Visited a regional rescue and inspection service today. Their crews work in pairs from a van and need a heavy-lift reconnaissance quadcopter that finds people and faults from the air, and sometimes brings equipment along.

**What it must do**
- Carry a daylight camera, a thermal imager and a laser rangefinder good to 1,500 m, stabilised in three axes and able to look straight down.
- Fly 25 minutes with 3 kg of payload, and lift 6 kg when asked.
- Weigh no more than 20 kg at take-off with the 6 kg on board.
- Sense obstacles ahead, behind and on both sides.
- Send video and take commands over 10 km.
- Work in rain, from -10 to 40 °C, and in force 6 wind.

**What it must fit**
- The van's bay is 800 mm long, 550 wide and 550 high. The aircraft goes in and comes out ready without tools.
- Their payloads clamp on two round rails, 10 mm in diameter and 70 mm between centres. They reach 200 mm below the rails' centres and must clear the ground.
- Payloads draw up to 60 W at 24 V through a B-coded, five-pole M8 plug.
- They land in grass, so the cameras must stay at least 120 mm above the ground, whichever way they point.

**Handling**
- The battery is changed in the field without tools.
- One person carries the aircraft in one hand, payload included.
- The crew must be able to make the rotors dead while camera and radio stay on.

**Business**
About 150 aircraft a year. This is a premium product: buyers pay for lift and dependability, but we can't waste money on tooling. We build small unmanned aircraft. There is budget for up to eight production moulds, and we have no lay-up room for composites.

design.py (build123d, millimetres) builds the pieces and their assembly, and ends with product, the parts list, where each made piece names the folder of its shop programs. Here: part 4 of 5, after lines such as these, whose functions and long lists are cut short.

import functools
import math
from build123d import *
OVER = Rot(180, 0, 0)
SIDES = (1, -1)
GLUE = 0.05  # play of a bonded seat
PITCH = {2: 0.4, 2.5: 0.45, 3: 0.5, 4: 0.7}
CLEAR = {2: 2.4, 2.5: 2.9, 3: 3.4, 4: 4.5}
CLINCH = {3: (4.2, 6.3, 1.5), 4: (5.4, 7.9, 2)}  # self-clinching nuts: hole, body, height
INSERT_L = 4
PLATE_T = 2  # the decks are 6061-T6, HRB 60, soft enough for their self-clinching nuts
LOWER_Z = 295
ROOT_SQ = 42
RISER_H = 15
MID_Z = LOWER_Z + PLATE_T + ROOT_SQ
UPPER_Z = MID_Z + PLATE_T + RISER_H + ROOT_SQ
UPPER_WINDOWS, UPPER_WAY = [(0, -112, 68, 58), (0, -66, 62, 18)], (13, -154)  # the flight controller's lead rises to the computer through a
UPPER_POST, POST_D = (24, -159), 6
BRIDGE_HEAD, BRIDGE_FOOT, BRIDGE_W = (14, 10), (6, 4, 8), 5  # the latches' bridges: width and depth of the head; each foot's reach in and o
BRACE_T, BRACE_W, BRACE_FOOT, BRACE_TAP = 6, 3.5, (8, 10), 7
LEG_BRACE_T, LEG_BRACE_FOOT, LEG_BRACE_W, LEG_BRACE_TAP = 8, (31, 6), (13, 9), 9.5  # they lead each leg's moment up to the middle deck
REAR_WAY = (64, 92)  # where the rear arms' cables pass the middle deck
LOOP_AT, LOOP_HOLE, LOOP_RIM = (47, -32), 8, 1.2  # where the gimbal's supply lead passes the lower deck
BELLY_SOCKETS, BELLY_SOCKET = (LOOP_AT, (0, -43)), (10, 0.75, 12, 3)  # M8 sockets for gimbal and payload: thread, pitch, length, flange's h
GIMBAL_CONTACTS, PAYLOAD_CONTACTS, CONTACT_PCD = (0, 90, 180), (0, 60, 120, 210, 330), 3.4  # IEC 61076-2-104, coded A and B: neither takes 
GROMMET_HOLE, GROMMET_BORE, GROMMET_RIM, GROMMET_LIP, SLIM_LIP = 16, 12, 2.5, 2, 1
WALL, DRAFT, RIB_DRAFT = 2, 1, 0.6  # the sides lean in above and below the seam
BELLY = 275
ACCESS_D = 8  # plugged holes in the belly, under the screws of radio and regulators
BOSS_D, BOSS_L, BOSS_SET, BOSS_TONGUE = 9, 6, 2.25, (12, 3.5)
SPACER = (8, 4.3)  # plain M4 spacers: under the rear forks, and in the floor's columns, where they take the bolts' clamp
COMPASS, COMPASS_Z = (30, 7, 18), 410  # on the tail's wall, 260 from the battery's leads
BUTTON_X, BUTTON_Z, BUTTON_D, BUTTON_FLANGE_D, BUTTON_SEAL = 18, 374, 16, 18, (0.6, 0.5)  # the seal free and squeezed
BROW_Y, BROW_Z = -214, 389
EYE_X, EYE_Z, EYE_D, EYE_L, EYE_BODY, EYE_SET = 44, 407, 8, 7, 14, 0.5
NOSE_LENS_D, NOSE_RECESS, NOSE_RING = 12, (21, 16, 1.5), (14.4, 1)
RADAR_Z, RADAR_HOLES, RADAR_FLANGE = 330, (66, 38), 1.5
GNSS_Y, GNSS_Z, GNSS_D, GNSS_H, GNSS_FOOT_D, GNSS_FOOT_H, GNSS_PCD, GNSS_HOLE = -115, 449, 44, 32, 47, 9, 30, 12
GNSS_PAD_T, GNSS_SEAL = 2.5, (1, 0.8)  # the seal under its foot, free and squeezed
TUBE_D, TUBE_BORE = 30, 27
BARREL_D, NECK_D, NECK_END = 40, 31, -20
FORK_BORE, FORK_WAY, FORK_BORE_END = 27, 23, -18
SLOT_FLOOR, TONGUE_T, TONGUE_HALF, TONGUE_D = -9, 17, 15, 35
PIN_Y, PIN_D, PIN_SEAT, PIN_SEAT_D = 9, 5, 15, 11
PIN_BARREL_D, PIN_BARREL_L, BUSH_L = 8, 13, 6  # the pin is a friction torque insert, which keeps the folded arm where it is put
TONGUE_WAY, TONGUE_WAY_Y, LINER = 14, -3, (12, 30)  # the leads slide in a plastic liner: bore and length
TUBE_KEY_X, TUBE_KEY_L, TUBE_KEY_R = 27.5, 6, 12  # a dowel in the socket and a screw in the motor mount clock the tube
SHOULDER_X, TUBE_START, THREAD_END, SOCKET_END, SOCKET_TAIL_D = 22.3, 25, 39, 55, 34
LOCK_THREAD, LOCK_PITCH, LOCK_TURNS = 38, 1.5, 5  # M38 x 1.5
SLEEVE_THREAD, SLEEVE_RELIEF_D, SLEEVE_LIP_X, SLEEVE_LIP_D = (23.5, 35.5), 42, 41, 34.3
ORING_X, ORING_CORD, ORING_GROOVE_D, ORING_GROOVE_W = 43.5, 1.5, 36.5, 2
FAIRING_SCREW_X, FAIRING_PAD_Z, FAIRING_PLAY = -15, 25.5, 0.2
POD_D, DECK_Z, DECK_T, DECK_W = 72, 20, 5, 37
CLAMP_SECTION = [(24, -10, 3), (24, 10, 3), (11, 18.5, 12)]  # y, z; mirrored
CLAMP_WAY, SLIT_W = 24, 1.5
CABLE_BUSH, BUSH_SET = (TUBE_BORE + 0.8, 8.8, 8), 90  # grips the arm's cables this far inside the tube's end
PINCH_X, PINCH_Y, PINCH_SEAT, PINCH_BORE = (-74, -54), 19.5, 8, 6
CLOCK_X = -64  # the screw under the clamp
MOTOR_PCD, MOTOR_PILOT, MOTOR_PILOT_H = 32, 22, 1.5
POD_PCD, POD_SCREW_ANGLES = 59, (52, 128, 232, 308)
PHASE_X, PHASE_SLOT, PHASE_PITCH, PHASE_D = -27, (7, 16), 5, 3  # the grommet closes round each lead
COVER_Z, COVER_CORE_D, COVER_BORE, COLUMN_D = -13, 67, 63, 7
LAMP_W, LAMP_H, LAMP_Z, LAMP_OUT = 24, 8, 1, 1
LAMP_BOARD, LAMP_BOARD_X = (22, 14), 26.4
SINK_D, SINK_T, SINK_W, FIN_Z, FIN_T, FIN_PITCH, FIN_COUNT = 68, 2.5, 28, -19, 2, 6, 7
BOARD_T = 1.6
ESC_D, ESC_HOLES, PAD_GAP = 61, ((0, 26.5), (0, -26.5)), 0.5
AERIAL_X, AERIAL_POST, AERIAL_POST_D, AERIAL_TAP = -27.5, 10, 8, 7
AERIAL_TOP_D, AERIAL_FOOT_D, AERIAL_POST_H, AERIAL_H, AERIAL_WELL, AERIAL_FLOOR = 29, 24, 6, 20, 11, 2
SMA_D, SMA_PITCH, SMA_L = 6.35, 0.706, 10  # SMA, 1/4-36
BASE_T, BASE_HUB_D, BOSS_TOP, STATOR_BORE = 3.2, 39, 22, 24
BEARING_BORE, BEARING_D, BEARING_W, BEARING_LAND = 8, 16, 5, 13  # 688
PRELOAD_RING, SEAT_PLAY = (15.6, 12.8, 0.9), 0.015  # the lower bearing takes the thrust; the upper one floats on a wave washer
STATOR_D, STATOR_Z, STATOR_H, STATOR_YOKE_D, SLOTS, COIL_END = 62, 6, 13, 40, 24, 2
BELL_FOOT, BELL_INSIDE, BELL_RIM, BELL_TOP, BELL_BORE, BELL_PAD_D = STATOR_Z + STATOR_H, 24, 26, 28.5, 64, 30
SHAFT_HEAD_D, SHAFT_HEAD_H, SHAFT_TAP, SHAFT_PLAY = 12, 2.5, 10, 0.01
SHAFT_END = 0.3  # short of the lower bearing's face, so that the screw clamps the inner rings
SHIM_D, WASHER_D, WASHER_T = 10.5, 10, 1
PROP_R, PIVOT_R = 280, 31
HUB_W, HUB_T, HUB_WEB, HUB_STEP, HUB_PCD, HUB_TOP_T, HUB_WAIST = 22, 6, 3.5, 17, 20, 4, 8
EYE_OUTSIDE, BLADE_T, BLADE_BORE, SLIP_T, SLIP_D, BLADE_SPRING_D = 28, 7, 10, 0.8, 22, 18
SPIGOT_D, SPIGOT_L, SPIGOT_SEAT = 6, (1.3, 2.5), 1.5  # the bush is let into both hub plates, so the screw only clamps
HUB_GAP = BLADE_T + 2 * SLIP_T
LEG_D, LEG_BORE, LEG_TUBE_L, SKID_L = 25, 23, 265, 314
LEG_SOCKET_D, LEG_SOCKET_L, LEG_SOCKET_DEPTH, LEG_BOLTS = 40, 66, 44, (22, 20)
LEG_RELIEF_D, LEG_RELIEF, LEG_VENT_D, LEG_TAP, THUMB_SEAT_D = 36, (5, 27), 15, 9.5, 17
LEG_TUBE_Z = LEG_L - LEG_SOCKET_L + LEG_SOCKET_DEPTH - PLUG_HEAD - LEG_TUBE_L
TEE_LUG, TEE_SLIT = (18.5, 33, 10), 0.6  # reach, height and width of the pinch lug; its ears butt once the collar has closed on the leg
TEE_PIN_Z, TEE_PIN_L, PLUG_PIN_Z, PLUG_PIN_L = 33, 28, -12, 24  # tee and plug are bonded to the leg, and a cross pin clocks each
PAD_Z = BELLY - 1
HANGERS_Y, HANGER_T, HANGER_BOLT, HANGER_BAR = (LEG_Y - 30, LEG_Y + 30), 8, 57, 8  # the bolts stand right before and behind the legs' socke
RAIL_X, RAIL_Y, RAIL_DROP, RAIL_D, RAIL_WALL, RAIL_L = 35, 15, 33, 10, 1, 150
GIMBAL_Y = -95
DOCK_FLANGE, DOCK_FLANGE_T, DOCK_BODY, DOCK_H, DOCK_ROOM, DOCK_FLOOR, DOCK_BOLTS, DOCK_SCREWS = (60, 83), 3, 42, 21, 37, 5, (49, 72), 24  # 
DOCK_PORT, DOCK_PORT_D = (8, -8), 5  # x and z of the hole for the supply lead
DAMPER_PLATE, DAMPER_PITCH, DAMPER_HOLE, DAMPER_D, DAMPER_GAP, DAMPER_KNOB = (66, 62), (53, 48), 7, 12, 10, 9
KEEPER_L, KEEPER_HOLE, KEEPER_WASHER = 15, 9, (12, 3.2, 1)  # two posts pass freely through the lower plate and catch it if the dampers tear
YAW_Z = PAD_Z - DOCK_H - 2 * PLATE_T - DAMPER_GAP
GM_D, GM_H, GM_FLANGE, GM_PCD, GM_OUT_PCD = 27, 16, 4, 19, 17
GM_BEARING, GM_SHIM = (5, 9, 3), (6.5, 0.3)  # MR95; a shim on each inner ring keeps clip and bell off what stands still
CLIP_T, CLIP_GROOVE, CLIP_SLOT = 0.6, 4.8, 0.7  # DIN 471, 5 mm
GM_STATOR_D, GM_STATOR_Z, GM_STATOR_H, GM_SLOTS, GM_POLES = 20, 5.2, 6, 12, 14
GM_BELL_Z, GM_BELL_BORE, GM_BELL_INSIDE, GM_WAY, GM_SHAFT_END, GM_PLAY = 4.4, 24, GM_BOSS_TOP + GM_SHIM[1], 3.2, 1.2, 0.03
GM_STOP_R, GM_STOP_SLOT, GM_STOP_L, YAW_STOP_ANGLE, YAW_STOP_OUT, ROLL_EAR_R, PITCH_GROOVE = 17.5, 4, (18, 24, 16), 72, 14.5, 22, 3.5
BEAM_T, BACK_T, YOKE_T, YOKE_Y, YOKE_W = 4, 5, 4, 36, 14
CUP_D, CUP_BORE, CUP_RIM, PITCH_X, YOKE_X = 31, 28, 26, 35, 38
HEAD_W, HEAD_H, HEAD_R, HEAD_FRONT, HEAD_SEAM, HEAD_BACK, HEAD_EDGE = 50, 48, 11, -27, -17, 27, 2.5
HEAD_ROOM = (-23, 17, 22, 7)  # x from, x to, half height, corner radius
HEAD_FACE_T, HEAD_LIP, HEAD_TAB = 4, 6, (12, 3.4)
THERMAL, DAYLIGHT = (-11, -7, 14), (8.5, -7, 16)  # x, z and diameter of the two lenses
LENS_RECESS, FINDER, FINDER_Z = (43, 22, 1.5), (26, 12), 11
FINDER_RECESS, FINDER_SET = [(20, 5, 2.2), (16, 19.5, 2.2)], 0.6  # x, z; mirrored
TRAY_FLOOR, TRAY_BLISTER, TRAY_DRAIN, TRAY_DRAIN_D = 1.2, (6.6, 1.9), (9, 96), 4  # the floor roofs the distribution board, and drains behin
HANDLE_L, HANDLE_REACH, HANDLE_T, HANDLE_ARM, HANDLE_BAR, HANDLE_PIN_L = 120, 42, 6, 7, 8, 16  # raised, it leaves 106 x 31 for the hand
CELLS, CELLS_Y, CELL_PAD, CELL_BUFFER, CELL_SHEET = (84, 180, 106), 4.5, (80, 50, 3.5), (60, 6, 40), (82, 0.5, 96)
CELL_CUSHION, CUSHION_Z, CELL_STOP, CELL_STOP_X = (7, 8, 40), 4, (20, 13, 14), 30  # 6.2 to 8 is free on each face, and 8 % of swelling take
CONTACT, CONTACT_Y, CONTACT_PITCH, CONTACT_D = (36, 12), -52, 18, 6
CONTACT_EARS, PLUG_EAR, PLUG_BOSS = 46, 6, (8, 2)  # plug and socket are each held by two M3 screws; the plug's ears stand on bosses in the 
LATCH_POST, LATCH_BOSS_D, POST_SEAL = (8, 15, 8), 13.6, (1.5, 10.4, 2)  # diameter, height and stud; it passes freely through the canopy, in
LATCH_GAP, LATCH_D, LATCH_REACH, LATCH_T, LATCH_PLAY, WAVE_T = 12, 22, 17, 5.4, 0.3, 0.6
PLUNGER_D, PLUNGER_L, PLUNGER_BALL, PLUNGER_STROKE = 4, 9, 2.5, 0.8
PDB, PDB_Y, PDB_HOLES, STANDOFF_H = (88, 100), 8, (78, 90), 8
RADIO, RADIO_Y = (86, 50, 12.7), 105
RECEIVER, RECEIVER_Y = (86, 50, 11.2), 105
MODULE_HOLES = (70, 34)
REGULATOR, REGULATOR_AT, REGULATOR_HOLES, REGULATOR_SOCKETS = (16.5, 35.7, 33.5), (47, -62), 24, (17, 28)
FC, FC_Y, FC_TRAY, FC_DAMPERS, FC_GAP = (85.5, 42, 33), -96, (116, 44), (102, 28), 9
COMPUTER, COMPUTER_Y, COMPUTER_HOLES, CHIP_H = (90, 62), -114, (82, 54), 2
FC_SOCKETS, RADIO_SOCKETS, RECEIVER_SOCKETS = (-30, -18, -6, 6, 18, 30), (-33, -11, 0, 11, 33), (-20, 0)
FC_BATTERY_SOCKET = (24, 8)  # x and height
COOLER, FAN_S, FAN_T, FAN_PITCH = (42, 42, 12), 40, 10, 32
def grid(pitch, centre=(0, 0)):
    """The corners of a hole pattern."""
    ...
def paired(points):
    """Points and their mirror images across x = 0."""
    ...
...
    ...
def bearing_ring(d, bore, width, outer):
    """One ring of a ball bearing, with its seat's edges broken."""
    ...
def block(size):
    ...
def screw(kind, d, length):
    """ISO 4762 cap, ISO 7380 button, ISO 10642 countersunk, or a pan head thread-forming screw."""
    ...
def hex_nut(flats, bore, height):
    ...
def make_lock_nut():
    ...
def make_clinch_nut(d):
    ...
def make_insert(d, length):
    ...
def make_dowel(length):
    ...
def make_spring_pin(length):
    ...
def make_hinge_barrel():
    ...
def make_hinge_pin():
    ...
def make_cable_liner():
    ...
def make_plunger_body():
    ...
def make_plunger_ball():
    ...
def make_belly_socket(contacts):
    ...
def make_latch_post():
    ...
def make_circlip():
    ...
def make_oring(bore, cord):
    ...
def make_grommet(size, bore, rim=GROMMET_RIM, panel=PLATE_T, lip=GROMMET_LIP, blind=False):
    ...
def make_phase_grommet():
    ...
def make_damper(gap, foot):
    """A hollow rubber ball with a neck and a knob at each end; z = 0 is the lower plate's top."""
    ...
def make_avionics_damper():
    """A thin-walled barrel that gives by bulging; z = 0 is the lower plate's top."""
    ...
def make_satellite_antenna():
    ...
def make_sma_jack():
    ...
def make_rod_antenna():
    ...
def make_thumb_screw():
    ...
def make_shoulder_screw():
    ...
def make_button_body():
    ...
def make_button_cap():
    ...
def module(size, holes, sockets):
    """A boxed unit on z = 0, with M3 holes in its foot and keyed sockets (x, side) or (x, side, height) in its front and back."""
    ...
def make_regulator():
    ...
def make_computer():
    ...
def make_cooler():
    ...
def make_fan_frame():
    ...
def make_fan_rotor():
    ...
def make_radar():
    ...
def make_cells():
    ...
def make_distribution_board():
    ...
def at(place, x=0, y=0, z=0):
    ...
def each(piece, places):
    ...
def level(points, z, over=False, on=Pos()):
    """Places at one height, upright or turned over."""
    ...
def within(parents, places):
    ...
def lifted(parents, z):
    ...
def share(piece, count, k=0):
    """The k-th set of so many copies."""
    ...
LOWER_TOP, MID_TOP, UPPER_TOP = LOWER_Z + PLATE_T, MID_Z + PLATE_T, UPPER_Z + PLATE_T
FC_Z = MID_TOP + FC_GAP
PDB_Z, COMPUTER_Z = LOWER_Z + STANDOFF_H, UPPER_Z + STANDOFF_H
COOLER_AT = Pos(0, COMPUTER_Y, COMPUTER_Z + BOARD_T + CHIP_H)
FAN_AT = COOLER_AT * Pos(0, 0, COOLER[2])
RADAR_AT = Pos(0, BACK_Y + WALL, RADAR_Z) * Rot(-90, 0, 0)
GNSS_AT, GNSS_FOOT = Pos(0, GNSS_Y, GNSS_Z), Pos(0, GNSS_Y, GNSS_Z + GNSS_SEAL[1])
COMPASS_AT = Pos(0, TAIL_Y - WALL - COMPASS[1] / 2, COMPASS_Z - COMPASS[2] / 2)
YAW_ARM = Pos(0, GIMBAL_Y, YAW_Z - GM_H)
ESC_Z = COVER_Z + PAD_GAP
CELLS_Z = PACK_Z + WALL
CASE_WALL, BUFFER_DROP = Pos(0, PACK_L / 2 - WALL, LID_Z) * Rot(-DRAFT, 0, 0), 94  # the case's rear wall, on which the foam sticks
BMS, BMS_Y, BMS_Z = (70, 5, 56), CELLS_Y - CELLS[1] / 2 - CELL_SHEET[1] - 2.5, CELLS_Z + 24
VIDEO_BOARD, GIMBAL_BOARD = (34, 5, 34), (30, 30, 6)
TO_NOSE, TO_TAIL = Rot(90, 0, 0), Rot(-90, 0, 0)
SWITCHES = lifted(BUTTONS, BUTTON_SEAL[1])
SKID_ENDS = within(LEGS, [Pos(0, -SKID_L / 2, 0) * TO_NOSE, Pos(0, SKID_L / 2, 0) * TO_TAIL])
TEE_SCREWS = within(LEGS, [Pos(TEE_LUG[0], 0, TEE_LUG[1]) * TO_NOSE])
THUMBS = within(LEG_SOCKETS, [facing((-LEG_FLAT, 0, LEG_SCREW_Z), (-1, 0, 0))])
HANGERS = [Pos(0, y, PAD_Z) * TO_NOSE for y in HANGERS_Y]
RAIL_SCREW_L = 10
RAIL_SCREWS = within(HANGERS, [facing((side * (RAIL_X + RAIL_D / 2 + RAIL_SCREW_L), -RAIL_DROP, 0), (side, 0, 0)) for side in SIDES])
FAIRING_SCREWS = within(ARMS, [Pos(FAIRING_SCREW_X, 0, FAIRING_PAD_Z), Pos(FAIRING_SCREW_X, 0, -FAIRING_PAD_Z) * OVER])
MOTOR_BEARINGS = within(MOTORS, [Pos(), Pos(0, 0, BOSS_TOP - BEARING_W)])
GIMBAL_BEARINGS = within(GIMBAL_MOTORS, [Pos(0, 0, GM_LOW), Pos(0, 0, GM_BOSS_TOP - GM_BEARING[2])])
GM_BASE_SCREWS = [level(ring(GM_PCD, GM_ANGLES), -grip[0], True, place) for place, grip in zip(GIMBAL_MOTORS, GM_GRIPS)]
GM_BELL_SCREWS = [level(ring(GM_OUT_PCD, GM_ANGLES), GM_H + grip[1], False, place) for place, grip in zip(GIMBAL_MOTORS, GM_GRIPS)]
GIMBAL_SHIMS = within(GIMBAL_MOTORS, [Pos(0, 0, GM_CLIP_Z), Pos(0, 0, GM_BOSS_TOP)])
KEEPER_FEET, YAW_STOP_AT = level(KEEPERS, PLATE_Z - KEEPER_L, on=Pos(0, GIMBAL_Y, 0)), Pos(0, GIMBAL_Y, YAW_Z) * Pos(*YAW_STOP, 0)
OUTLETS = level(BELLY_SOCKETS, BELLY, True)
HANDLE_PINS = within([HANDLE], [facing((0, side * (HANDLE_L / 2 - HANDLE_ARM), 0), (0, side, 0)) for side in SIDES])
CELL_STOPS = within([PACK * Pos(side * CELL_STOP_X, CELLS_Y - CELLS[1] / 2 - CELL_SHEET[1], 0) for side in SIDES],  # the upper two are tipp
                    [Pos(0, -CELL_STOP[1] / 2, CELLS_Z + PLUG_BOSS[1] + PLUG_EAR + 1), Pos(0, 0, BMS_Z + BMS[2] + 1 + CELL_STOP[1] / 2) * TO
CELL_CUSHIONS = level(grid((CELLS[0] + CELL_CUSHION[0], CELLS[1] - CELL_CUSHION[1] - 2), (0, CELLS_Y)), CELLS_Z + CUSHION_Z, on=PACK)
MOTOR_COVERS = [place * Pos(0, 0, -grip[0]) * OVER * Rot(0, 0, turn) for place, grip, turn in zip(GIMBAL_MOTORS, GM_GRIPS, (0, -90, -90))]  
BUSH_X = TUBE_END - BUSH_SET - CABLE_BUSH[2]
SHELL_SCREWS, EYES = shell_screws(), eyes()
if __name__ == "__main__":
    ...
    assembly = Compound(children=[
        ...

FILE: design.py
        *each(make_grommet(ACCESS_D, ACCESS_D - 3, LOOP_RIM, WALL, SLIM_LIP, blind=True), level(LOWER_MODULE_SCREWS, BELLY)),  # Belly plug
        Pos(0, GIMBAL_Y, BELLY) * make_grommet(GROMMET_BORE, 2.4, LOOP_RIM, WALL, SLIM_LIP),  # Belly grommet-1
        OUTLETS[0] * make_belly_socket(GIMBAL_CONTACTS),  # Belly socket-1
        OUTLETS[0] * Pos(0, 0, -WALL - 2.5) * hex_nut(12, BELLY_SOCKET[0], 2.5),  # Belly socket nut-1
        OUTLETS[1] * make_belly_socket(PAYLOAD_CONTACTS),  # Payload socket-1
        OUTLETS[1] * Pos(0, 0, -WALL - 2.5) * hex_nut(12, BELLY_SOCKET[0], 2.5),  # Payload socket nut-1
        *each(tube(*SPACER, LOWER_Z - PAD_Z), level(DOCK_HOLES + HANGER_HOLES, PAD_Z)),  # Column sleeve
        *each(make_insert(3, INSERT_L), lifted(SHELL_SCREWS, -BOSS_SET)),  # Shell insert
        *each(screw("button", 3, 6), SHELL_SCREWS),  # Shell screw
        Pos() * make_nose_bezel(),  # Nose bezel-1
        Pos() * make_radar_cover(),  # Radar cover-1
        RADAR_AT * make_radar(),  # Radar-1
        *each(screw("tapping", 2.9, 9.5), level(grid(RADAR_HOLES), RADAR_FLANGE, on=RADAR_AT)),  # Radar screw
        Pos(0, BROW_Y, EYE_Z) * TO_NOSE * sensor(NOSE_LENS_D, EYE_SET + EYE_L, 19, 8),  # Nose camera-1
        *each(sensor(EYE_D, EYE_L, EYE_BODY, 5), lifted(EYES, -EYE_SET)),  # Obstacle camera
        Pos() * make_left_stereo_bar(),  # Left stereo bar-1
        Pos() * make_right_stereo_bar(),  # Right stereo bar-1
        Pos() * make_tail_cover(),  # Tail cover-1
        COMPASS_AT * block(COMPASS),  # Compass-1
        *each(make_button_body(), SWITCHES),  # Switch body
        *each(make_button_cap(), SWITCHES),  # Switch button
        *each(tube(BUTTON_FLANGE_D, BUTTON_D, BUTTON_SEAL[0]), lifted(SWITCHES, -BUTTON_SEAL[0])),  # Switch seal
        *each(hex_nut(18, BUTTON_D, 3), lifted(BUTTONS, -WALL - 3)),  # Switch nut
        GNSS_FOOT * make_satellite_antenna(),  # Satellite antenna-1
        GNSS_FOOT * Pos(0, 0, -GNSS_SEAL[0]) * make_antenna_seal(),  # Antenna seal-1
        *each(screw("button", 3, 8), level(ring(GNSS_PCD, GM_ANGLES), -GNSS_PAD_T, True, GNSS_AT)),  # Satellite antenna screw

        Pos(0, 0, LOWER_Z) * make_lower_deck(),  # Lower deck-1
        Pos(0, 0, MID_Z) * make_middle_deck(),  # Middle deck-1
        Pos(0, 0, UPPER_Z) * make_upper_deck(),  # Upper deck-1
        *each(tube(POST_D, 3, UPPER_Z - MID_TOP), level(paired([UPPER_POST]), MID_TOP)),  # Upper post
        *each(screw("button", 3, 8), level(paired([UPPER_POST]), MID_Z, True) + level(paired([UPPER_POST]), UPPER_TOP)),  # Upper post screw
        *each(make_lower_brace(), LOWER_BRACES),  # Lower brace
        *each(make_end_brace(), END_BRACES),  # End brace
        *each(make_upper_brace(), UPPER_BRACES),  # Upper brace
        TAIL_BRACE * make_tail_brace(),  # Tail brace-1
        *each(screw("button", 3, 8), level(LOWER_FEET, LOWER_Z, True) + level(LOWER_HEADS, MID_TOP)),  # Brace screw
        *each(screw("button", 3, 8), level(UPPER_FEET, MID_Z, True) + level(UPPER_HEADS, UPPER_TOP)),  # Upper brace screw
        *each(make_latch_bridge(), [Pos(0, y, UPPER_TOP) * TO_NOSE for y in BRIDGES_Y]),  # Latch bridge
        *each(screw("button", 3, 16), level(BRIDGE_HOLES, UPPER_TOP + BRIDGE_FOOT[2])),  # Bridge screw
        *each(make_leg_brace(), within(level(LEG_BRACES, LOWER_TOP), [TO_NOSE])),  # Leg brace
        *each(screw("button", 4, 10), level(LEG_BRACES, MID_TOP)),  # Leg brace screw
        *each(make_clinch_nut(4), level(ROOT_HOLES[:8], LOWER_Z, True) + level(ROOT_HOLES[8:], MID_Z, True)),  # Root nut
        *each(screw("cap", 4, 50), level(ROOT_HOLES[:8], MID_TOP)),  # Front root bolt
        *each(screw("cap", 4, 65), level(ROOT_HOLES[8:], UPPER_TOP)),  # Rear root bolt
        *each(tube(*SPACER, RISER_H), level(ROOT_HOLES[8:], MID_TOP)),  # Root riser
        *each(make_grommet(GROMMET_HOLE, GROMMET_BORE), level(paired([REAR_WAY]), MID_Z)),  # Grommet
        *each(make_grommet(LOOP_HOLE, LOOP_HOLE - 3, LOOP_RIM), [Pos(*LOOP_AT, LOWER_Z), Pos(*UPPER_WAY, UPPER_Z)]),  # Small grommet

        Pos(0, PDB_Y, PDB_Z) * make_distribution_board(),  # Distribution board-1
        *each(tube(CLINCH[3][0], 3, STANDOFF_H), level(grid(PDB_HOLES, (0, PDB_Y)), LOWER_Z) + level(grid(COMPUTER_HOLES, (0, COMPUTER_Y)), UPPER_Z)),  # Board standoff
        *each(screw("button", 3, 6), level(grid(PDB_HOLES, (0, PDB_Y)), PDB_Z + BOARD_T) + level(grid(COMPUTER_HOLES, (0, COMPUTER_Y)), COMPUTER_Z + BOARD_T)),  # Board screw
        Pos(0, RADIO_Y, LOWER_TOP) * module(RADIO, grid(MODULE_HOLES), [(x, -1) for x in RADIO_SOCKETS]),  # Radio-1
        Pos(0, RECEIVER_Y, MID_Z) * OVER * module(RECEIVER, grid(MODULE_HOLES), [*((x, 1) for x in RECEIVER_SOCKETS), (0, -1)]),  # Satellite receiver-1
        Pos(*REGULATOR_AT, LOWER_TOP) * make_regulator(),  # Payload regulator-1
        Pos(-REGULATOR_AT[0], REGULATOR_AT[1], LOWER_TOP) * make_regulator(),  # Avionics regulator-1
        *each(screw("button", 3, 6), level(LOWER_MODULE_SCREWS, LOWER_Z, True) + level(grid(MODULE_HOLES, (0, RECEIVER_Y)), MID_TOP) + level(grid(MODULE_HOLES, (0, FC_Y)), FC_Z, True)),  # Module screw
        *each(make_avionics_damper(), level(grid(FC_DAMPERS, (0, FC_Y)), MID_TOP)),  # Avionics damper
        Pos(0, FC_Y, FC_Z) * make_avionics_tray(),  # Avionics tray-1
        Pos(0, FC_Y, FC_Z + PLATE_T) * module(FC, grid(MODULE_HOLES), [*((x, -1) for x in FC_SOCKETS), (FC_BATTERY_SOCKET[0], -1, FC_BATTERY_SOCKET[1])]),  # Flight controller-1
        Pos(0, COMPUTER_Y, COMPUTER_Z) * make_computer(),  # Vision computer-1
        COOLER_AT * make_cooler(),  # Computer heat sink-1
        FAN_AT * make_fan_frame(),  # Fan frame-1
        FAN_AT * make_fan_rotor(),  # Fan rotor-1
        *each(screw("button", 3, 16), level(grid((FAN_PITCH, FAN_PITCH)), FAN_T, on=FAN_AT)),  # Fan screw

        PACK * make_battery_tray(),  # Battery tray-1
        *each(make_clinch_nut(3), level(TRAY_HOLES, MID_Z, True)),  # Tray nut
        *each(screw("button", 3, 6), level(TRAY_HOLES, MID_TOP + TRAY_FLOOR)),  # Tray screw
        Pos(0, CONTACT_Y, MID_Z) * make_battery_socket(),  # Battery socket-1
        *each(screw("button", 3, 6), level(CONTACT_HOLES, MID_TOP)),  # Battery socket screw
        PACK * make_battery_case(),  # Battery case-1
        PACK * make_battery_lid(),  # Battery lid-1
        HANDLE * make_battery_handle(),  # Battery handle-1
        *each(make_dowel(HANDLE_PIN_L), HANDLE_PINS),  # Handle pin
        *each(make_insert(2, 3), lifted(within([PACK], LID_SCREWS), -WALL - 0.15)),  # Lid insert
        *each(screw("sunk", 2, 6), within([PACK], LID_SCREWS)),  # Lid screw
        PACK * Pos(0, 0, CELLS_Z + CELLS[2]) * block(CELL_PAD),  # Cell pad-1
        PACK * CASE_WALL * Pos(0, -CELL_BUFFER[1] / 2, -BUFFER_DROP) * block(CELL_BUFFER),  # Cell buffer-1
        *each(block(CELL_CUSHION), CELL_CUSHIONS),  # Cell cushion
        *each(block(CELL_STOP), CELL_STOPS),  # Cell stop
        PACK * Pos(0, CELLS_Y, CELLS_Z) * make_cells(),  # Cell stack-1
        PACK * Pos(0, CELLS_Y - (CELLS[1] + CELL_SHEET[1]) / 2, CELLS_Z) * block(CELL_SHEET),  # Cell insulator-1
        PACK * Pos(0, BMS_Y, BMS_Z) * block(BMS),  # Battery manager-1
        Pos(0, CONTACT_Y, CELLS_Z) * make_battery_plug(),  # Battery plug-1
        *each(screw("sunk", 3, 10), within([PACK], PLUG_SCREWS)),  # Battery plug screw
        *each(make_battery_latch(), LATCHES),  # Battery latch
        *each(make_latch_post(), LATCHES),  # Latch post
        *each(make_oring(LATCH_POST[0], POST_SEAL[0]), lifted(LATCHES, POST_SEAL[0] / 2 - POST_SEAL[2] - LATCH_PLAY)),  # Post O-ring
        *each(tube(10, 5.3, WAVE_T), lifted(LATCHES, LATCH_T)),  # Latch spring washer
        *each(make_shoulder_screw(), LATCHES),  # Latch screw
        *each(make_plunger_body(), DETENTS),  # Latch plunger
        *each(make_plunger_ball(), DETENTS),  # Latch ball

        *each(make_front_fork(), FOLDS[:2]),  # Front fork
        ARMS[2] * make_left_rear_fork(),  # Left rear fork-1
        ARMS[3] * make_right_rear_fork(),  # Right rear fork-1
        ARMS[0] * make_left_front_fairing(),  # Left front fairing-1

        ARMS[1] * make_right_front_fairing(),  # Right front fairing-1
        ARMS[2] * make_left_rear_fairing(),  # Left rear fairing-1
        ARMS[3] * make_right_rear_fairing(),  # Right rear fairing-1
        *each(screw("button", 3, 12), FAIRING_SCREWS),  # Fairing screw
        *each(make_hinge_pin(), PINS),  # Hinge pin
        *each(make_hinge_barrel(), PINS),  # Hinge barrel
        *each(tube(PIN_BARREL_D, PIN_D, BUSH_L), lifted(PINS, PIN_SEAT - BUSH_L)),  # Hinge bush
        *each(make_arm_socket(), FOLDS),  # Arm socket
        *each(make_cable_liner(), within(FOLDS, [Plane.YZ.offset(SLOT_FLOOR + 0.2).location * Pos(TONGUE_WAY_Y, 0)])),  # Cable liner
        *each(make_dowel(TUBE_KEY_L), within(FOLDS, [Pos(TUBE_KEY_X, 0, TUBE_KEY_R)])),  # Tube dowel
        *each(make_lock_sleeve(), ARMS),  # Lock sleeve
        *each(make_oring(SOCKET_TAIL_D, ORING_CORD), within(ARMS, [Plane.YZ.offset(ORING_X).location])),  # Sleeve O-ring
        *each(make_arm_tube(), within(ARMS, [Plane.YZ.offset(TUBE_START).location])),  # Arm tube
        *each(tube(*CABLE_BUSH), within(PODS, [Plane.YZ.offset(BUSH_X).location])),  # Cable bush

        *each(make_motor_mount(), PODS),  # Motor mount
        *each(make_phase_grommet(), within(PODS, [Pos(PHASE_X, 0, DECK_Z - DECK_T)])),  # Phase grommet
        *each(screw("cap", 3, 16), within(PODS, level([(x, PINCH_Y) for x in PINCH_X], PINCH_SEAT))),  # Pinch screw
        *each(screw("button", 3, 6), within(PODS, level([(CLOCK_X, 0)], -CLAMP_SECTION[2][1], True))),  # Tube screw
        *each(make_pod_cover(), PODS),  # Pod cover
        *each(make_lamp_lens(), PODS[:2]),  # Front lamp lens
        *each(make_lamp_lens(), PODS[2:]),  # Rear lamp lens
        *each(make_lamp_board(), within(PODS, [Plane.YZ.offset(LAMP_BOARD_X).location * Pos(0, LAMP_Z, 0)])),  # Lamp board
        *each(make_front_heat_sink(), PODS[:2]),  # Front heat sink
        *each(make_rear_heat_sink(), PODS[2:]),  # Rear heat sink
        *each(screw("cap", 3, 35), within(PODS, level(ring(POD_PCD, POD_SCREW_ANGLES), COVER_Z - SINK_T, True))),  # Pod screw
        *each(make_thermal_pad(), lifted(PODS, COVER_Z)),  # Thermal pad
        *each(make_speed_controller(), lifted(PODS, ESC_Z)),  # Speed controller
        *each(screw("button", 2.5, 5), within(PODS, level(ESC_HOLES, ESC_Z + BOARD_T))),  # Controller screw
        *each(make_antenna_base(), AERIALS),  # Antenna base
        *each(make_grommet(CLEAR[4], 2.2, 0.7, COVER_Z - FIN_Z, SLIM_LIP), AERIALS),  # Antenna grommet
        *each(screw("sunk", 3, 12), within(AERIALS, level(paired([(AERIAL_POST, 0)]), COVER_Z - FIN_Z))),  # Antenna base screw
        *each(make_sma_jack(), lifted(AERIALS, AERIAL_FLOOR - AERIAL_H)),  # Antenna jack
        *each(hex_nut(8, SMA_D, 1.5), lifted(AERIALS, -AERIAL_H - 1.5)),  # Antenna jack nut
        *each(make_rod_antenna(), lifted(AERIALS, -AERIAL_H - 1.5)),  # Rod antenna

        *each(make_motor_base(), MOTORS),  # Motor base
        *each(screw("cap", 4, 10), within(MOTORS, level(ring(MOTOR_PCD, (45, 135, 225, 315)), -DECK_T, True))),  # Motor screw
        *each(make_stator_core(), lifted(MOTORS, STATOR_Z)),  # Stator core
        *each(make_stator_winding(), lifted(MOTORS, STATOR_Z)),  # Stator winding
        *each(bearing_ring(BEARING_D, 10.7, BEARING_W, True), MOTOR_BEARINGS),  # Motor bearing outer
        *each(bearing_ring(10.6, BEARING_BORE, BEARING_W, False), MOTOR_BEARINGS),  # Motor bearing inner
        *each(tube(SHIM_D, BEARING_BORE + 0.1, BOSS_TOP - 2 * BEARING_W), lifted(MOTORS, BEARING_W)),  # Bearing spacer
        *each(tube(*PRELOAD_RING), lifted(MOTORS, PRELOAD_Z)),  # Bearing spring washer
        *each(make_motor_bell(), ROTORS),  # Motor bell
        *each(make_flux_ring(), ROTORS),  # Flux ring
        *each(make_rotor_magnets(), lifted(ROTORS, STATOR_Z)),  # Rotor magnets
        *each(make_motor_shaft(), ROTORS),  # Motor shaft
        *each(tube(SHIM_D, BEARING_BORE + 0.1, BELL_INSIDE - BOSS_TOP), lifted(ROTORS, BOSS_TOP)),  # Shaft shim
        *each(tube(WASHER_D, 4.3, WASHER_T), lifted(ROTORS, -WASHER_T)),  # Shaft washer
        *each(screw("button", 4, 8), within(ROTORS, [Pos(0, 0, -WASHER_T) * OVER])),  # Shaft screw
        *each(make_lower_hub(), lifted(ROTORS, BELL_TOP)),  # Lower hub
        *each(screw("button", 3, 8), within(ROTORS, level(ring(HUB_PCD, (45, 135, 225, 315)), BELL_TOP + HUB_WEB))),  # Hub screw
        *each(make_blade_bush(), lifted(PIVOTS, -HUB_GAP / 2)),  # Blade bush
        *each(tube(BLADE_SPRING_D, BLADE_BORE, SLIP_T), lifted(PIVOTS, -HUB_GAP / 2)),  # Blade spring washer
        *each(tube(SLIP_D, BLADE_BORE, SLIP_T), lifted(PIVOTS, BLADE_T / 2)),  # Blade washer
        *each(make_ccw_blade(), PIVOTS[:2] + PIVOTS[6:]),  # CCW blade
        *each(make_cw_blade(), PIVOTS[2:6]),  # CW blade
        *each(make_upper_hub(), lifted(ROTORS, BELL_TOP + HUB_T + HUB_GAP)),  # Upper hub
        *each(screw("button", 4, 20), lifted(PIVOTS, HUB_GAP / 2 + HUB_TOP_T)),  # Blade screw

        *each(make_leg_socket(), LEG_SOCKETS),  # Leg socket
        *each(screw("cap", 4, 16), level(LEG_HOLES, LOWER_TOP + LEG_BRACE_FOOT[1])),  # Leg socket screw
        *each(make_leg_plug(), lifted(LEGS, LEG_TUBE_Z + LEG_TUBE_L)),  # Leg plug
        *each(make_thumb_screw(), THUMBS),  # Leg thumb screw
        *each(make_leg_tube(), lifted(LEGS, LEG_TUBE_Z)),  # Leg tube
        *each(make_spring_pin(PLUG_PIN_L), within(LEGS, [Pos(0, 0, LEG_TUBE_Z + LEG_TUBE_L + PLUG_PIN_Z) * TO_NOSE])),  # Plug pin
        *each(make_spring_pin(TEE_PIN_L), within(LEGS, [Pos(0, 0, TEE_PIN_Z) * TO_NOSE])),  # Tee pin
        *each(make_skid_tee(), LEGS),  # Skid tee
        *each(screw("cap", 3, 16), lifted(TEE_SCREWS, TEE_LUG[2] / 2)),  # Tee screw
        *each(make_lock_nut(), within(TEE_SCREWS, [Pos(0, 0, -TEE_LUG[2] / 2) * OVER])),  # Tee nut
        *each(tube(LEG_D, LEG_BORE, SKID_L), lifted(SKID_ENDS[::2], -SKID_L)),  # Skid tube
        *each(make_skid_cap(), SKID_ENDS),  # Skid cap

        *each(make_clinch_nut(4), level(DOCK_HOLES + HANGER_HOLES, LOWER_TOP)),  # Payload nut
        *each(make_payload_hanger(), HANGERS),  # Payload hanger
        *each(screw("cap", 4, 35), level(HANGER_HOLES, PAD_Z - HANGER_BAR, True)),  # Hanger bolt
        *each(make_payload_rail(), [Pos(side * RAIL_X, RAIL_Y + RAIL_L / 2, PAD_Z - RAIL_DROP) * TO_NOSE for side in SIDES]),  # Payload rail
        *each(screw("cap", 3, RAIL_SCREW_L), RAIL_SCREWS),  # Rail screw

        DOCK * make_gimbal_dock(),  # Gimbal dock-1
        DOCK * make_dock_seal(),  # Dock seal-1
        DOCK * Pos(DOCK_PORT[0], DOCK_ROOM / 2, DOCK_PORT[1]) * TO_TAIL * make_grommet(DOCK_PORT_D, 3, 0.8, (DOCK_BODY - DOCK_ROOM) / 2, SLIM_LIP),  # Dock grommet-1
        *each(screw("button", 4, 30), level(DOCK_HOLES, PAD_Z - DOCK_FLANGE_T, True)),  # Dock bolt
        DOCK * Pos(0, 0, DOCK_FLOOR - DOCK_H) * block(GIMBAL_BOARD),  # Gimbal controller-1
        DOCK * Pos(0, 0, -DOCK_H - PLATE_T) * make_upper_damper_plate(),  # Upper damper plate-1
        *each(screw("button", 3, 6), level(grid((DOCK_SCREWS, DOCK_SCREWS)), -DOCK_H - PLATE_T, True, DOCK)),  # Damper plate screw
        *each(make_damper(DAMPER_GAP, 7), level(grid(DAMPER_PITCH, (0, GIMBAL_Y)), YAW_Z + PLATE_T)),  # Gimbal damper
        Pos(0, GIMBAL_Y, YAW_Z) * make_lower_damper_plate(),  # Lower damper plate-1
        *each(tube(POST_D, 3, KEEPER_L), KEEPER_FEET),  # Keeper post
        *each(tube(*KEEPER_WASHER), lifted(KEEPER_FEET, -KEEPER_WASHER[2])),  # Keeper washer
        *each(screw("button", 3, 6), lifted(KEEPER_FEET, KEEPER_L + PLATE_T) + within(KEEPER_FEET, [Pos(0, 0, -KEEPER_WASHER[2]) * OVER])),  # Keeper screw
        YAW_STOP_AT * OVER * screw("cap", 3, 8),  # Yaw stop screw-1
        YAW_STOP_AT * Pos(0, 0, PLATE_T) * make_lock_nut(),  # Yaw stop nut-1
        YAW_ARM * Pos(*YAW_PIN, YAW_STOP_OUT - GM_STOP_L[0]) * make_dowel(GM_STOP_L[0]),  # Yaw stop pin-1
        HEAD * Pos(0, ROLL_Y + BACK_T, GM_STOP_R) * TO_NOSE * make_dowel(GM_STOP_L[1]),  # Roll stop pin-1
        HEAD * Pos(YOKE_X, GM_STOP_R, 0) * Rot(0, -90, 0) * make_dowel(GM_STOP_L[2]),  # Pitch stop pin-1
        *each(make_gimbal_motor_base(), GIMBAL_MOTORS),  # Gimbal motor base
        *each(make_gimbal_stator(), lifted(GIMBAL_MOTORS, GM_STATOR_Z)),  # Gimbal stator
        *each(make_gimbal_winding(), lifted(GIMBAL_MOTORS, GM_STATOR_Z)),  # Gimbal winding
        *each(bearing_ring(GM_BEARING[1], 6.8, GM_BEARING[2], True), GIMBAL_BEARINGS),  # Gimbal bearing outer
        *each(bearing_ring(6.7, GM_BEARING[0], GM_BEARING[2], False), GIMBAL_BEARINGS),  # Gimbal bearing inner
        *each(make_gimbal_motor_bell(), GIMBAL_MOTORS),  # Gimbal motor bell
        *each(make_gimbal_magnets(), lifted(GIMBAL_MOTORS, GM_STATOR_Z - 0.5)),  # Gimbal magnets
        *each(make_gimbal_shaft(), GIMBAL_MOTORS),  # Gimbal shaft
        *each(make_circlip(), lifted(GIMBAL_MOTORS, GM_CLIP_Z - CLIP_T)),  # Gimbal clip
        *each(tube(GM_SHIM[0], GM_BEARING[0] + 0.1, GM_SHIM[1]), GIMBAL_SHIMS),  # Gimbal shim
        *each(tube(9, GM_BEARING[0] + GLUE, 1.2), lifted(GIMBAL_MOTORS, GM_SHAFT_END + 0.2)),  # Encoder magnet
        *each(make_encoder_board(), lifted(GIMBAL_MOTORS, 0.2)),  # Encoder board
        MOTOR_COVERS[0] * make_yaw_motor_cover(),  # Yaw motor cover-1
        *each(make_motor_cover(), MOTOR_COVERS[1:]),  # Motor cover
        *each(screw("cap", 2, 5), GM_BASE_SCREWS[0]),  # Yaw base screw
        *each(screw("sunk", 2, 8), GM_BASE_SCREWS[1]),  # Roll base screw
        *each(screw("sunk", 2, 6), GM_BASE_SCREWS[2] + GM_BELL_SCREWS[0] + GM_BELL_SCREWS[1]),  # Gimbal arm screw
        *each(screw("sunk", 2, 5), GM_BELL_SCREWS[2] + within([HEAD], HEAD_SCREWS)),  # Camera screw
        YAW_ARM * make_yaw_arm(),  # Yaw arm-1
        HEAD * make_roll_yoke(),  # Roll yoke-1
        HEAD * make_camera_body(),  # Camera body-1
        HEAD * make_camera_face(),  # Camera face-1
        HEAD * Pos(-HEAD_W / 2, 0, 0) * Rot(0, -90, 0) * make_camera_cap(),  # Camera cap-1
        HEAD * Pos(THERMAL[0], SENSOR_Y, THERMAL[1]) * TO_NOSE * sensor(THERMAL[2] - 2 * GLUE, SENSOR_BARREL, 21, 22),  # Thermal imager-1
        HEAD * Pos(DAYLIGHT[0], SENSOR_Y, DAYLIGHT[1]) * TO_NOSE * sensor(DAYLIGHT[2] - 2 * GLUE, SENSOR_BARREL, 16.4, 11),  # Daylight camera-1
        HEAD * Pos(0, HEAD_FRONT + FINDER_SET, FINDER_Z) * TO_NOSE * make_rangefinder(),  # Rangefinder-1
        HEAD * Pos(sum(HEAD_ROOM[:2]) / 2, HEAD_BACK - 3 - VIDEO_BOARD[1] / 2, -VIDEO_BOARD[2] / 2) * block(VIDEO_BOARD),  # Video board-1
    ])


# ================================================================ Product

BLACK, GREY, BLACK_PAINT, GRAPHITE = "#17171a anodised aluminium", "#2b2b31 anodised aluminium", "#17171a paint", "#2b2b31 paint"
CARBON, STEEL = "#1e1e21 plastic", "blackened steel"
ALU, ALU7075, NYLON, PC_ABS = "aluminium 6061-T6", "aluminium 7075-T6", "PA12", "PC-ABS V0"
FORKS = ["Front fork-1", "Front fork-2", "Left rear fork-1", "Right rear fork-1"]
FAIRINGS = ["Left front fairing-1", "Right front fairing-1", "Left rear fairing-1", "Right rear fairing-1"]
LENSES = share("Front lamp lens", 2) + share("Rear lamp lens", 2)
SINKS = share("Front heat sink", 2) + share("Rear heat sink", 2)
BLADES = share("CCW blade", 2) + share("CW blade", 4) + share("CCW blade", 2, 1)
ABOVE, BELOW, AHEAD, BEHIND = [0, 0, 1], [0, 0, -1], [0, -1, 0], [0, 1, 0]


def thread(d, start, end, male=False, pitch=None):
    return {"male": male, "d": d, "pitch": pitch or PITCH[d], "from": list(start), "to": list(end)}


def holes(d, points, z0, z1):
    return [thread(d, (x, y, z0), (x, y, z1)) for x, y in points]


def made(material, finish, *threads, folder=None):
    return {"material": material, "finish": finish, **({"threads": list(threads)} if threads else {}), **({"folder": folder} if folder else {})}


def unit(name, grams, finish="black plastic", material="electronics", *threads, **more):
    return {"bought": name, "grams": grams, "finish": finish, "material": material, **({"threads": list(threads)} if threads else {}), **more}


def stock(name):
    return {"bought": name, "finish": STEEL}


def brace_threads(spots):
    return [thread(3, at(place), at(place, z=-BRACE_TAP)) for place in spots]


def rubber(name, grams, material="rubber"):
    return unit(name, grams, "black rubber", material, flexible=True)


def carbon_tube(d, bore, length, work=""):
    return unit(f"roll-wrapped 3K carbon tube {d} x {bore}, cut to {length}{work}", round(math.pi / 4 * (d * d - bore * bore) * length * 1.55e-3), CARBON, "carbon fibre")


FORK_THREADS = [thread(3, (FAIRING_SCREW_X, 0, side * BARREL_D / 2), (FAIRING_SCREW_X, 0, side * FORK_WAY / 2)) for side in SIDES]
ESC_THREADS = holes(2.5, ESC_HOLES, COVER_Z, COVER_Z - SINK_T)
MODULE_THREADS = holes(3, grid(MODULE_HOLES), 0, 6)
REGULATOR_THREADS = holes(3, [(0, y * REGULATOR_HOLES / 2) for y in SIDES], 0, 6)
STATOR, SWITCH, FAN, SMA = "wound outrunner stator 6213, 24 slots, 170 rpm/V, 50 V 45 A, varnished", "panel push button 16 mm, latching, flush, 3 A, IP65", "axial fan 40 x 40 x 10 with brushless motor, 12 V 1 W, 11 m3/h", "SMA bulkhead jack 50 ohm with nut"
FILTER = "self-adhesive water-repellent filter fleece 1 mm, die-cut"
GIMBAL_BEARING, GIMBAL_STATOR, GASKET = "ball bearing MR95ZZ 5 x 9 x 3", "wound gimbal stator 2006, 12 slots, 12 V 1 A", "self-adhesive EPDM foam sealing strip 2 x 1.5"
HINGE, PLUNGER = "torque hinge insert, knurled barrel 8 and knurled shaft 5, friction 2.5 N m both ways", "ball plunger M4 x 9, slot, steel, 4 to 9 N"
OUTLET, PAYLOAD_OUTLET = "sealed M8 panel socket with nut, A-coded, 3 contacts, 60 V 3 A", "sealed M8 panel socket with nut, B-coded, 5 contacts, 30 V 3 A"
OUTLET_THREAD, OUTLET_NUT_THREAD = thread(BELLY_SOCKET[0], (0, 0, 0), (0, 0, -BELLY_SOCKET[2]), True, BELLY_SOCKET[1]), thread(BELLY_SOCKET[0], (0, 0, 2.5), (0, 0, 0), False, BELLY_SOCKET[1])

PIECES = {
    "Lower shell": made(PC_ABS, GRAPHITE), "Upper shell": made(PC_ABS, GRAPHITE, *[thread(PLUNGER_D, at(place, z=-LATCH_PLAY), at(place, z=-PLUNGER_L)) for place in DETENTS]),
    "Nose bezel": made(NYLON, GRAPHITE), "Radar cover": made(NYLON, "#3a3a41 plastic"), "Tail cover": made(NYLON, GRAPHITE),
    "Left front fairing": made(NYLON, GRAPHITE), "Right front fairing": made(NYLON, GRAPHITE), "Left rear fairing": made(NYLON, GRAPHITE), "Right rear fairing": made(NYLON, GRAPHITE),
    "Left stereo bar": made(NYLON, CARBON), "Right stereo bar": made(NYLON, CARBON),
    "Lower deck": made(ALU, BLACK), "Middle deck": made(ALU, BLACK), "Upper deck": made(ALU, BLACK), "Avionics tray": made(ALU7075, BLACK),
    "Lower brace": made(ALU, BLACK, *brace_threads(LOWER_VEE)), "Upper brace": made(ALU, BLACK, *brace_threads(UPPER_VEE)),
    "End brace": made(ALU, BLACK, *brace_threads(brace_feet(*END_CROSS))), "Tail brace": made(ALU, BLACK, *brace_threads(brace_feet(*TAIL_CROSS))),
    "Latch bridge": made(ALU, BLACK, thread(4, (0, BRIDGE_H, 0), (0, BRIDGE_H - BRIDGE_HEAD[1], 0))),
    "Leg brace": made(ALU, BLACK, thread(4, (0, ROOT_SQ, 0), (0, ROOT_SQ - LEG_BRACE_TAP, 0))),
    "Distribution board": made("FR4", "green"), "Speed controller": made("FR4", "green"), "Lamp board": made("FR4", "green"),
    "Battery tray": made(NYLON, CARBON), "Battery case": made(PC_ABS, CARBON), "Battery lid": made(NYLON, GRAPHITE), "Battery latch": made(NYLON, CARBON), "Battery handle": made(ALU, BLACK),
    "Front fork": made(ALU, BLACK, *FORK_THREADS), "Left rear fork": made(ALU, BLACK, *FORK_THREADS), "Right rear fork": made(ALU, BLACK, *FORK_THREADS),
    "Arm socket": made(ALU, BLACK, thread(LOCK_THREAD, (THREAD_END, 0, 0), (SHOULDER_X, 0, 0), True, LOCK_PITCH)),
    "Lock sleeve": made(ALU, GREY, thread(LOCK_THREAD, (SLEEVE_THREAD[0], 0, 0), (SLEEVE_THREAD[1], 0, 0), False, LOCK_PITCH)),
    "Motor mount": made(ALU, BLACK, *holes(3, ring(POD_PCD, POD_SCREW_ANGLES), DECK_Z - DECK_T, DECK_Z), *holes(3, [(x, PINCH_Y) for x in PINCH_X], -SLIT_W / 2, -12),
                        *holes(3, [(CLOCK_X, 0)], -CLAMP_SECTION[2][1], -TUBE_D / 2)),
    "Pod cover": made(NYLON, CARBON), "Front lamp lens": made("resin", "#ff2a20 plastic", folder="lamp_lens"), "Rear lamp lens": made("resin", "#20c050 plastic", folder="lamp_lens"),
    "Front heat sink": made(ALU, BLACK, *ESC_THREADS), "Rear heat sink": made(ALU, BLACK, *ESC_THREADS),
    "Antenna base": made(ALU, "aluminium", *holes(3, paired([(AERIAL_POST, 0)]), 0, -AERIAL_TAP)),
    "Motor base": made(ALU, BLACK, *holes(4, ring(MOTOR_PCD, (45, 135, 225, 315)), 0, STATOR_Z)),
    "Motor bell": made(ALU7075, BLACK, *holes(3, ring(HUB_PCD, (45, 135, 225, 315)), BELL_TOP, BELL_INSIDE)),
    "Flux ring": made("mild steel S235", BLACK_PAINT), "Motor shaft": made("stainless steel 303", "stainless steel", thread(4, (0, 0, SHAFT_END), (0, 0, SHAFT_TAP))),
    "Lower hub": made(ALU7075, BLACK, *holes(4, paired([(PIVOT_R, 0)]), HUB_T - SPIGOT_SEAT, 0)), "Upper hub": made(ALU7075, BLACK), "Blade bush": made(ALU7075, GREY),
    "CCW blade": made("PA6-GF30", "#2d2d31 plastic"), "CW blade": made("PA6-GF30", "#2d2d31 plastic"),  # sized for this grade: the root carries 15 MPa in the hover with full load and 28 at 6000 rpm, the eye's bore 21 and 45
    "Leg socket": made(ALU, BLACK, *[thread(4, at(LEG_SEAT, x, y), at(LEG_SEAT, x, y, -LEG_TAP)) for x, y in grid(LEG_BOLTS)]),
    "Leg plug": made(ALU, BLACK, thread(4, (-LEG_D / 2, 0, PLUG_SCREW_Z), (LEG_D / 2, 0, PLUG_SCREW_Z))), "Skid tee": made(NYLON, CARBON), "Skid cap": made("rubber EPDM", "black rubber"),
    "Payload hanger": made(ALU, BLACK, *[thread(3, (side * (RAIL_X + RAIL_D / 2 + 4), -RAIL_DROP, 0), (side * (RAIL_X + RAIL_D / 2), -RAIL_DROP, 0)) for side in SIDES]), "Payload rail": made(ALU, BLACK),
    "Gimbal dock": made(ALU, GREY, *holes(3, grid((DOCK_SCREWS, DOCK_SCREWS)), -DOCK_H, DOCK_FLOOR - DOCK_H)), "Upper damper plate": made(ALU7075, BLACK), "Lower damper plate": made(ALU7075, BLACK),
    "Gimbal motor base": made(ALU, BLACK, *holes(2, ring(GM_PCD, GM_ANGLES), 0, GM_FLANGE)), "Gimbal motor bell": made(ALU, BLACK, *holes(2, ring(GM_OUT_PCD, GM_ANGLES), GM_H, GM_BELL_INSIDE)),
    "Gimbal shaft": made("stainless steel 303", "stainless steel"), "Yaw arm": made(ALU, BLACK), "Roll yoke": made(ALU, BLACK), "Camera body": made(ALU, BLACK), "Camera cap": made("mild steel S235", BLACK_PAINT),
    "Motor cover": made(NYLON, CARBON), "Yaw motor cover": made(NYLON, CARBON),
    "Camera face": made(ALU, BLACK, *[thread(2, at(place, z=HEAD_ROOM[2] - HEAD_H / 2), at(place, z=HEAD_ROOM[2] - HEAD_H / 2 - HEAD_TAB[1])) for place in HEAD_SCREWS]),

    "Left gasket": unit(GASKET, 0.3, "black rubber", "foam", flexible=True), "Right gasket": unit(GASKET, 0.3, "black rubber", "foam", flexible=True),

    "Well seal": rubber("self-adhesive EPDM foam sealing strip 4 x 3 with a slip film", 1.2, "foam"), "Switch seal": rubber("EPDM flat seal 16 x 18 x 0.6", 0.04, "rubber EPDM"),
    "Left inlet filter": rubber(FILTER, 0.3, "felt"), "Right inlet filter": rubber(FILTER, 0.3, "felt"), "Outlet filter": rubber(FILTER, 1, "felt"),
    "Belly plug": rubber("rubber grommet, blind, for an 8 mm hole, 8 x 5, 2 mm panel", 0.2), "Phase grommet": rubber("oval silicone sealing grommet for a 16 x 7 slot, 5 mm panel, three holes for 3 mm leads", 0.8, "silicone"),
    "Antenna grommet": rubber("rubber grommet for a 4.5 mm hole, 4.5 x 2.2, 6 mm panel", 0.1), "Dock grommet": rubber("rubber grommet for a 5 mm hole, 5 x 3, 2.5 mm panel", 0.1),
    "Antenna seal": rubber("EPDM flat seal 12 x 47 x 1, die-cut", 1.8, "rubber EPDM"), "Compass": unit("compass module 30 x 18 x 7, magneto-inductive, CAN, 5 V 0.2 W", 6),
    "Belly socket": unit(OUTLET, 6.1, "nickel", "brass, nickel plated", OUTLET_THREAD), "Belly socket nut": unit(OUTLET, 1, "nickel", "brass, nickel plated", OUTLET_NUT_THREAD),
    "Payload socket": unit(PAYLOAD_OUTLET, 6.1, "nickel", "brass, nickel plated", OUTLET_THREAD), "Payload socket nut": unit(PAYLOAD_OUTLET, 1, "nickel", "brass, nickel plated", OUTLET_NUT_THREAD),
    "Belly grommet": rubber("split rubber sealing grommet for a 12 mm hole, 12 x 2.4, 2 mm panel", 0.6), "Dock seal": rubber("self-adhesive EPDM foam seal 47 x 47 x 1.5, die-cut", 0.2, "foam"),
    "Radar": unit("77 GHz obstacle radar module, 5 V 2 W, CAN", 35), "Nose camera": unit("1080p pilot camera module, 5 V 1 W", 9, "#0b0b12 plastic"),
    "Obstacle camera": unit("global-shutter stereo camera module, 3.3 V 0.3 W", 2, "#08080c plastic"),
    "Switch body": unit(SWITCH, 13.7, "stainless steel", "stainless steel 304", thread(BUTTON_D, (0, 0, 0), (0, 0, -15), True, 1)), "Switch button": unit(SWITCH, 2.3, "stainless steel", "stainless steel 304"),
    "Switch nut": unit(SWITCH, 2.4, "nickel", "nickel brass", thread(BUTTON_D, (0, 0, 3), (0, 0, 0), False, 1)),
    "Satellite antenna": unit("multi-band helical GNSS antenna 44 x 32, SMA, IP67", 28, BLACK_PAINT, "plastic", *holes(3, ring(GNSS_PCD, GM_ANGLES), 0, 7)),
    "Radio": unit("video and data radio 86 x 50 x 12.7, 10 km, 12 V 8 W", 70, "dark grey paint", "electronics", *MODULE_THREADS),
    "Satellite receiver": unit("RTK satellite receiver 86 x 50 x 11.2, 5 V 2 W", 60, "dark grey paint", "electronics", *MODULE_THREADS),
    "Avionics regulator": unit("step-down regulator 60 V to 5 V 5 A and 12 V 5 A", 28.5, "aluminium", "electronics", *REGULATOR_THREADS),
    "Payload regulator": unit("step-down regulator 60 V to 12 V 5 A and 24 V 3 A", 28.5, "aluminium", "electronics", *REGULATOR_THREADS),
    "Flight controller": unit("flight controller 85.5 x 42 x 33 with three IMUs, barometer and CAN, 5 V 3 W", 91, "#d06a1c paint", "electronics", *MODULE_THREADS),
    "Vision computer": unit("6 TOPS vision computer board 90 x 62, 12 V 10 W", 55, "green"),
    "Computer heat sink": unit("finned heat sink 42 x 42 x 12 with thermal adhesive", 38, "aluminium", "aluminium", *holes(3, grid((FAN_PITCH, FAN_PITCH)), COOLER[2], COOLER[2] - 8)),
    "Fan frame": unit(FAN, 9.9, "black plastic", "pbt, glass-filled"), "Fan rotor": unit(FAN, 6.8, "dark grey plastic", "pbt, glass-filled"),
    "Cell stack": unit("lithium pouch cell stack 12S, 44.4 V 18 Ah, 10 C, with thermistor", 3300, "aluminium", "lithium cells"),
    "Cell insulator": unit("self-adhesive glass-fibre insulating sheet 82 x 96 x 0.5", 7, "yellow plastic", "FR4"),
    "Battery manager": unit("12S battery protection and management board, 200 A, with thermistor input and CAN", 60, "green"),
    "Battery plug": unit("blind-mate battery plug, anti-spark, 2 x 6 mm, 180 A, and 4 data contacts, with two M3 ears", 18, "yellow plastic", "nylon and brass",
                         *holes(3, paired([(CONTACT_EARS / 2, 0)]), PLUG_BOSS[1], PLUG_BOSS[1] + PLUG_EAR)),
    "Battery socket": unit("blind-mate battery socket with floating pins, 2 x 6 mm, 180 A, and 4 data pins", 22, "yellow plastic", "nylon and brass", *holes(3, [(x, 0) for x, _ in CONTACT_HOLES], 0, -6)),
    "Latch post": unit(f"stainless male-female round standoff M4 x {LATCH_POST[1]} + {LATCH_POST[2]}, {LATCH_POST[0]} across", 5.8, "stainless steel", "stainless steel 303",
                       thread(4, (0, 0, 0), (0, 0, -LATCH_POST[2])), thread(4, (0, 0, -LATCH_POST[1]), (0, 0, -sum(LATCH_POST[1:])), True)),
    "Upper post": unit(f"aluminium spacer, threaded M3 x {UPPER_Z - MID_TOP}", 3.3, "red paint", "aluminium", thread(3, (0, 0, 0), (0, 0, UPPER_Z - MID_TOP))),
    "Root riser": unit("aluminium spacer, plain M4 x 15", 1.4, "aluminium", "aluminium"), "Column sleeve": unit("aluminium spacer, plain M4 x 21", 2, "aluminium", "aluminium"),
    "Keeper post": unit(f"aluminium spacer, threaded M3 x {KEEPER_L}", 0.9, BLACK, "aluminium", thread(3, (0, 0, 0), (0, 0, KEEPER_L))), "Keeper washer": unit("penny washer 3.2 x 12 x 1", 0.8, STEEL, "stainless steel 304"),
    "Grommet": unit("rubber grommet for a 16 mm hole, 16 x 12, 2 mm panel", 1.4, "black rubber", "rubber", flexible=True),
    "Small grommet": unit("rubber grommet for an 8 mm hole, 8 x 5, 2 mm panel", 0.5, "black rubber", "rubber", flexible=True),
    "Cable bush": unit("split rubber cable clamp bush for a 27 mm bore, 8.8 x 8", 4.5, "black rubber", "rubber", flexible=True),
    "Cell pad": unit("self-adhesive EPDM foam pad 80 x 50 x 3.5", 1.9, "black rubber", "foam", flexible=True),
    "Cell buffer": unit("self-adhesive EPDM foam pad 60 x 40 x 6", 1.8, "black rubber", "foam", flexible=True),
    "Cell cushion": rubber("self-adhesive soft EPDM foam strip 40 x 8 x 7", 0.3, "foam"), "Cell stop": rubber("self-adhesive firm EPDM foam block 20 x 13 x 14", 1, "foam"),
    "Latch spring washer": unit("wave spring washer 5.3 x 10 x 0.2, three waves, free height 1, 28 N at 0.6", 0.09, "stainless steel", "stainless spring steel 301", flexible=True),
    "Blade spring washer": unit("wave spring washer 10 x 18 x 0.25, three waves, free height 1.5, 45 N at 0.8", 0.35, STEEL, "stainless spring steel 301", flexible=True),
    "Bearing spring washer": unit("wave spring washer 12.8 x 15.6 x 0.2, three waves, free height 1.9, 20 N at 0.9", 0.1, "steel", "stainless spring steel 301", flexible=True),
    "Latch plunger": unit(PLUNGER, 0.67, STEEL, "mild steel", thread(PLUNGER_D, (0, 0, 0), (0, 0, -PLUNGER_L), True)), "Latch ball": unit(PLUNGER, 0.064, "hardened steel", "hardened steel"),
    "Avionics damper": unit("silicone damper ball 12 x 9, thin-walled, 30 Shore A, 1 N/mm", 0.7, "#3aa8c8 plastic", "silicone", flexible=True),
    "Gimbal damper": unit("silicone damper ball 12 x 10, 50 Shore A", 1.3, "black rubber", "silicone", flexible=True),
    "Latch screw": unit("shoulder screw 5 x 6, M4, stainless", 3, STEEL, "stainless steel 304", thread(4, (0, 0, 0), (0, 0, -7), True)),
    "Hinge pin": unit(HINGE, 5.3, STEEL, "hardened steel"), "Hinge barrel": unit(HINGE, 3.4, STEEL, "hardened steel"),
    "Tee pin": unit("slotted spring pin ISO 8752 3 x 28, stainless", 0.9, "stainless steel", "stainless spring steel 301", flexible=True),
    "Plug pin": unit("slotted spring pin ISO 8752 3 x 24, stainless", 0.8, "stainless steel", "stainless spring steel 301", flexible=True),
    "Gimbal clip": unit("shaft circlip DIN 471 5 x 0.6, groove 4.8 x 0.7", 0.09, STEEL, "spring steel", flexible=True),
    "Hinge bush": unit("sintered bronze bush 5 x 8 x 6", 1.2, "bronze", "sintered bronze"), "Cable liner": unit("plain bush 12 x 14 x 30, plastic, rounded ends", 1.7, "dark grey plastic", "filled pa6 with solid lubricant"),
    "Arm tube": carbon_tube(TUBE_D, TUBE_BORE, ARM_TUBE_L, ", notched and drilled"), "Leg tube": carbon_tube(LEG_D, LEG_BORE, LEG_TUBE_L, ", drilled"), "Skid tube": carbon_tube(LEG_D, LEG_BORE, SKID_L),
    "Thermal pad": unit("die-cut thermal gap pad 0.5 mm, 3 W/mK", 3.5, "grey plastic", "silicone"),
    "Antenna jack": unit(SMA, 3, "brass", "brass", thread(SMA_D, (0, 0, 0), (0, 0, -SMA_L), True, SMA_PITCH)), "Antenna jack nut": unit(SMA, 0.4, STEEL, "brass", thread(SMA_D, (0, 0, 1.5), (0, 0, 0), False, SMA_PITCH)),
    "Rod antenna": unit("glass fibre rod antenna 14 x 167 with knuckle, SMA 50 ohm", 22, BLACK_PAINT, "glass fibre", thread(SMA_D, (0, 0, 0), (0, 0, AERIAL_FLOOR + 1 - SMA_L), False, SMA_PITCH)),
    "Stator core": unit(STATOR, 140, "steel", "electrical steel"), "Stator winding": unit(STATOR, 62, "copper", "copper"),
    "Rotor magnets": unit("set of 28 arc magnets N45SH in a comb, 68 x 63 x 13", 41, "nickel", "NdFeB"),
    "Bearing spacer": unit("spacer sleeve 8 x 10.5 x 12", 3.3, "stainless steel", "stainless steel 304"),
    "Shaft shim": unit("shim ring 8 x 10.5 x 2", 0.5, "stainless steel", "stainless steel 304"), "Blade washer": unit("PTFE washer 10 x 22 x 0.8", 0.5, "black plastic", "PTFE"),
    "Shaft washer": unit("flat washer 4.3 x 10 x 1", 0.5, "stainless steel", "stainless steel 304"),
    "Leg thumb screw": unit("knurled thumb screw M4 x 16, low, head 16 x 3.5, with a nylon locking patch", 6.7, STEEL, "stainless steel 303", thread(4, (0, 0, 0), (0, 0, -16), True)),
    "Gimbal controller": unit("three-axis brushless gimbal controller 30 x 30, 12 V 2 A, varnished", 8, "green"),
    "Gimbal stator": unit(GIMBAL_STATOR, 6, "steel", "electrical steel"), "Gimbal winding": unit(GIMBAL_STATOR, 3.3, "copper", "copper"),
    "Gimbal magnets": unit("gimbal rotor ring 24 x 7, 14 magnets in a steel yoke", 5.6, "nickel", "NdFeB"), "Gimbal shim": unit("shim ring 5 x 6.5 x 0.3", 0.03, "stainless steel", "stainless steel 304"),
    "Gimbal bearing outer": unit(GIMBAL_BEARING, 0.38, "steel", "bearing steel"), "Gimbal bearing inner": unit(GIMBAL_BEARING, 0.22, "steel", "bearing steel"),
    "Encoder magnet": unit("encoder ring magnet 9 x 5 x 1.2, diametral", 0.4, "nickel", "NdFeB"), "Encoder board": unit("ring board 15 mm with 14 bit magnetic encoder and 1.5 A three-phase driver, 12 V, varnished", 0.5, "green"),
    "Thermal imager": unit("thermal imager core 640 x 512 with lens, 5 V 1 W", 23, "#0c0c14 plastic"), "Daylight camera": unit("48 MP camera module with lens, 5 V 1 W", 10, "#0c0c14 plastic"),
    "Rangefinder": unit("laser rangefinder module 5 to 1500 m, 5 V 1.5 W", 16, "#383b46 plastic"), "Video board": unit("video encoder board with IMU and Ethernet, 12 V 3 W", 12, "green"),

    # Screws are set with medium threadlocker; those that pass a plastic piece have a dry nylon patch instead, as the liquid cracks PC-ABS. Neither has a piece here
    "Shell insert": {"bought": "INSERT M3x4"}, "Post O-ring": {"bought": "ORING 8x1.5"},
    "Root nut": {"bought": "CLINCH M4"}, "Payload nut": {"bought": "CLINCH M4"}, "Tray nut": {"bought": "CLINCH M3"}, "Board standoff": {"bought": "STANDOFF M3x8"},
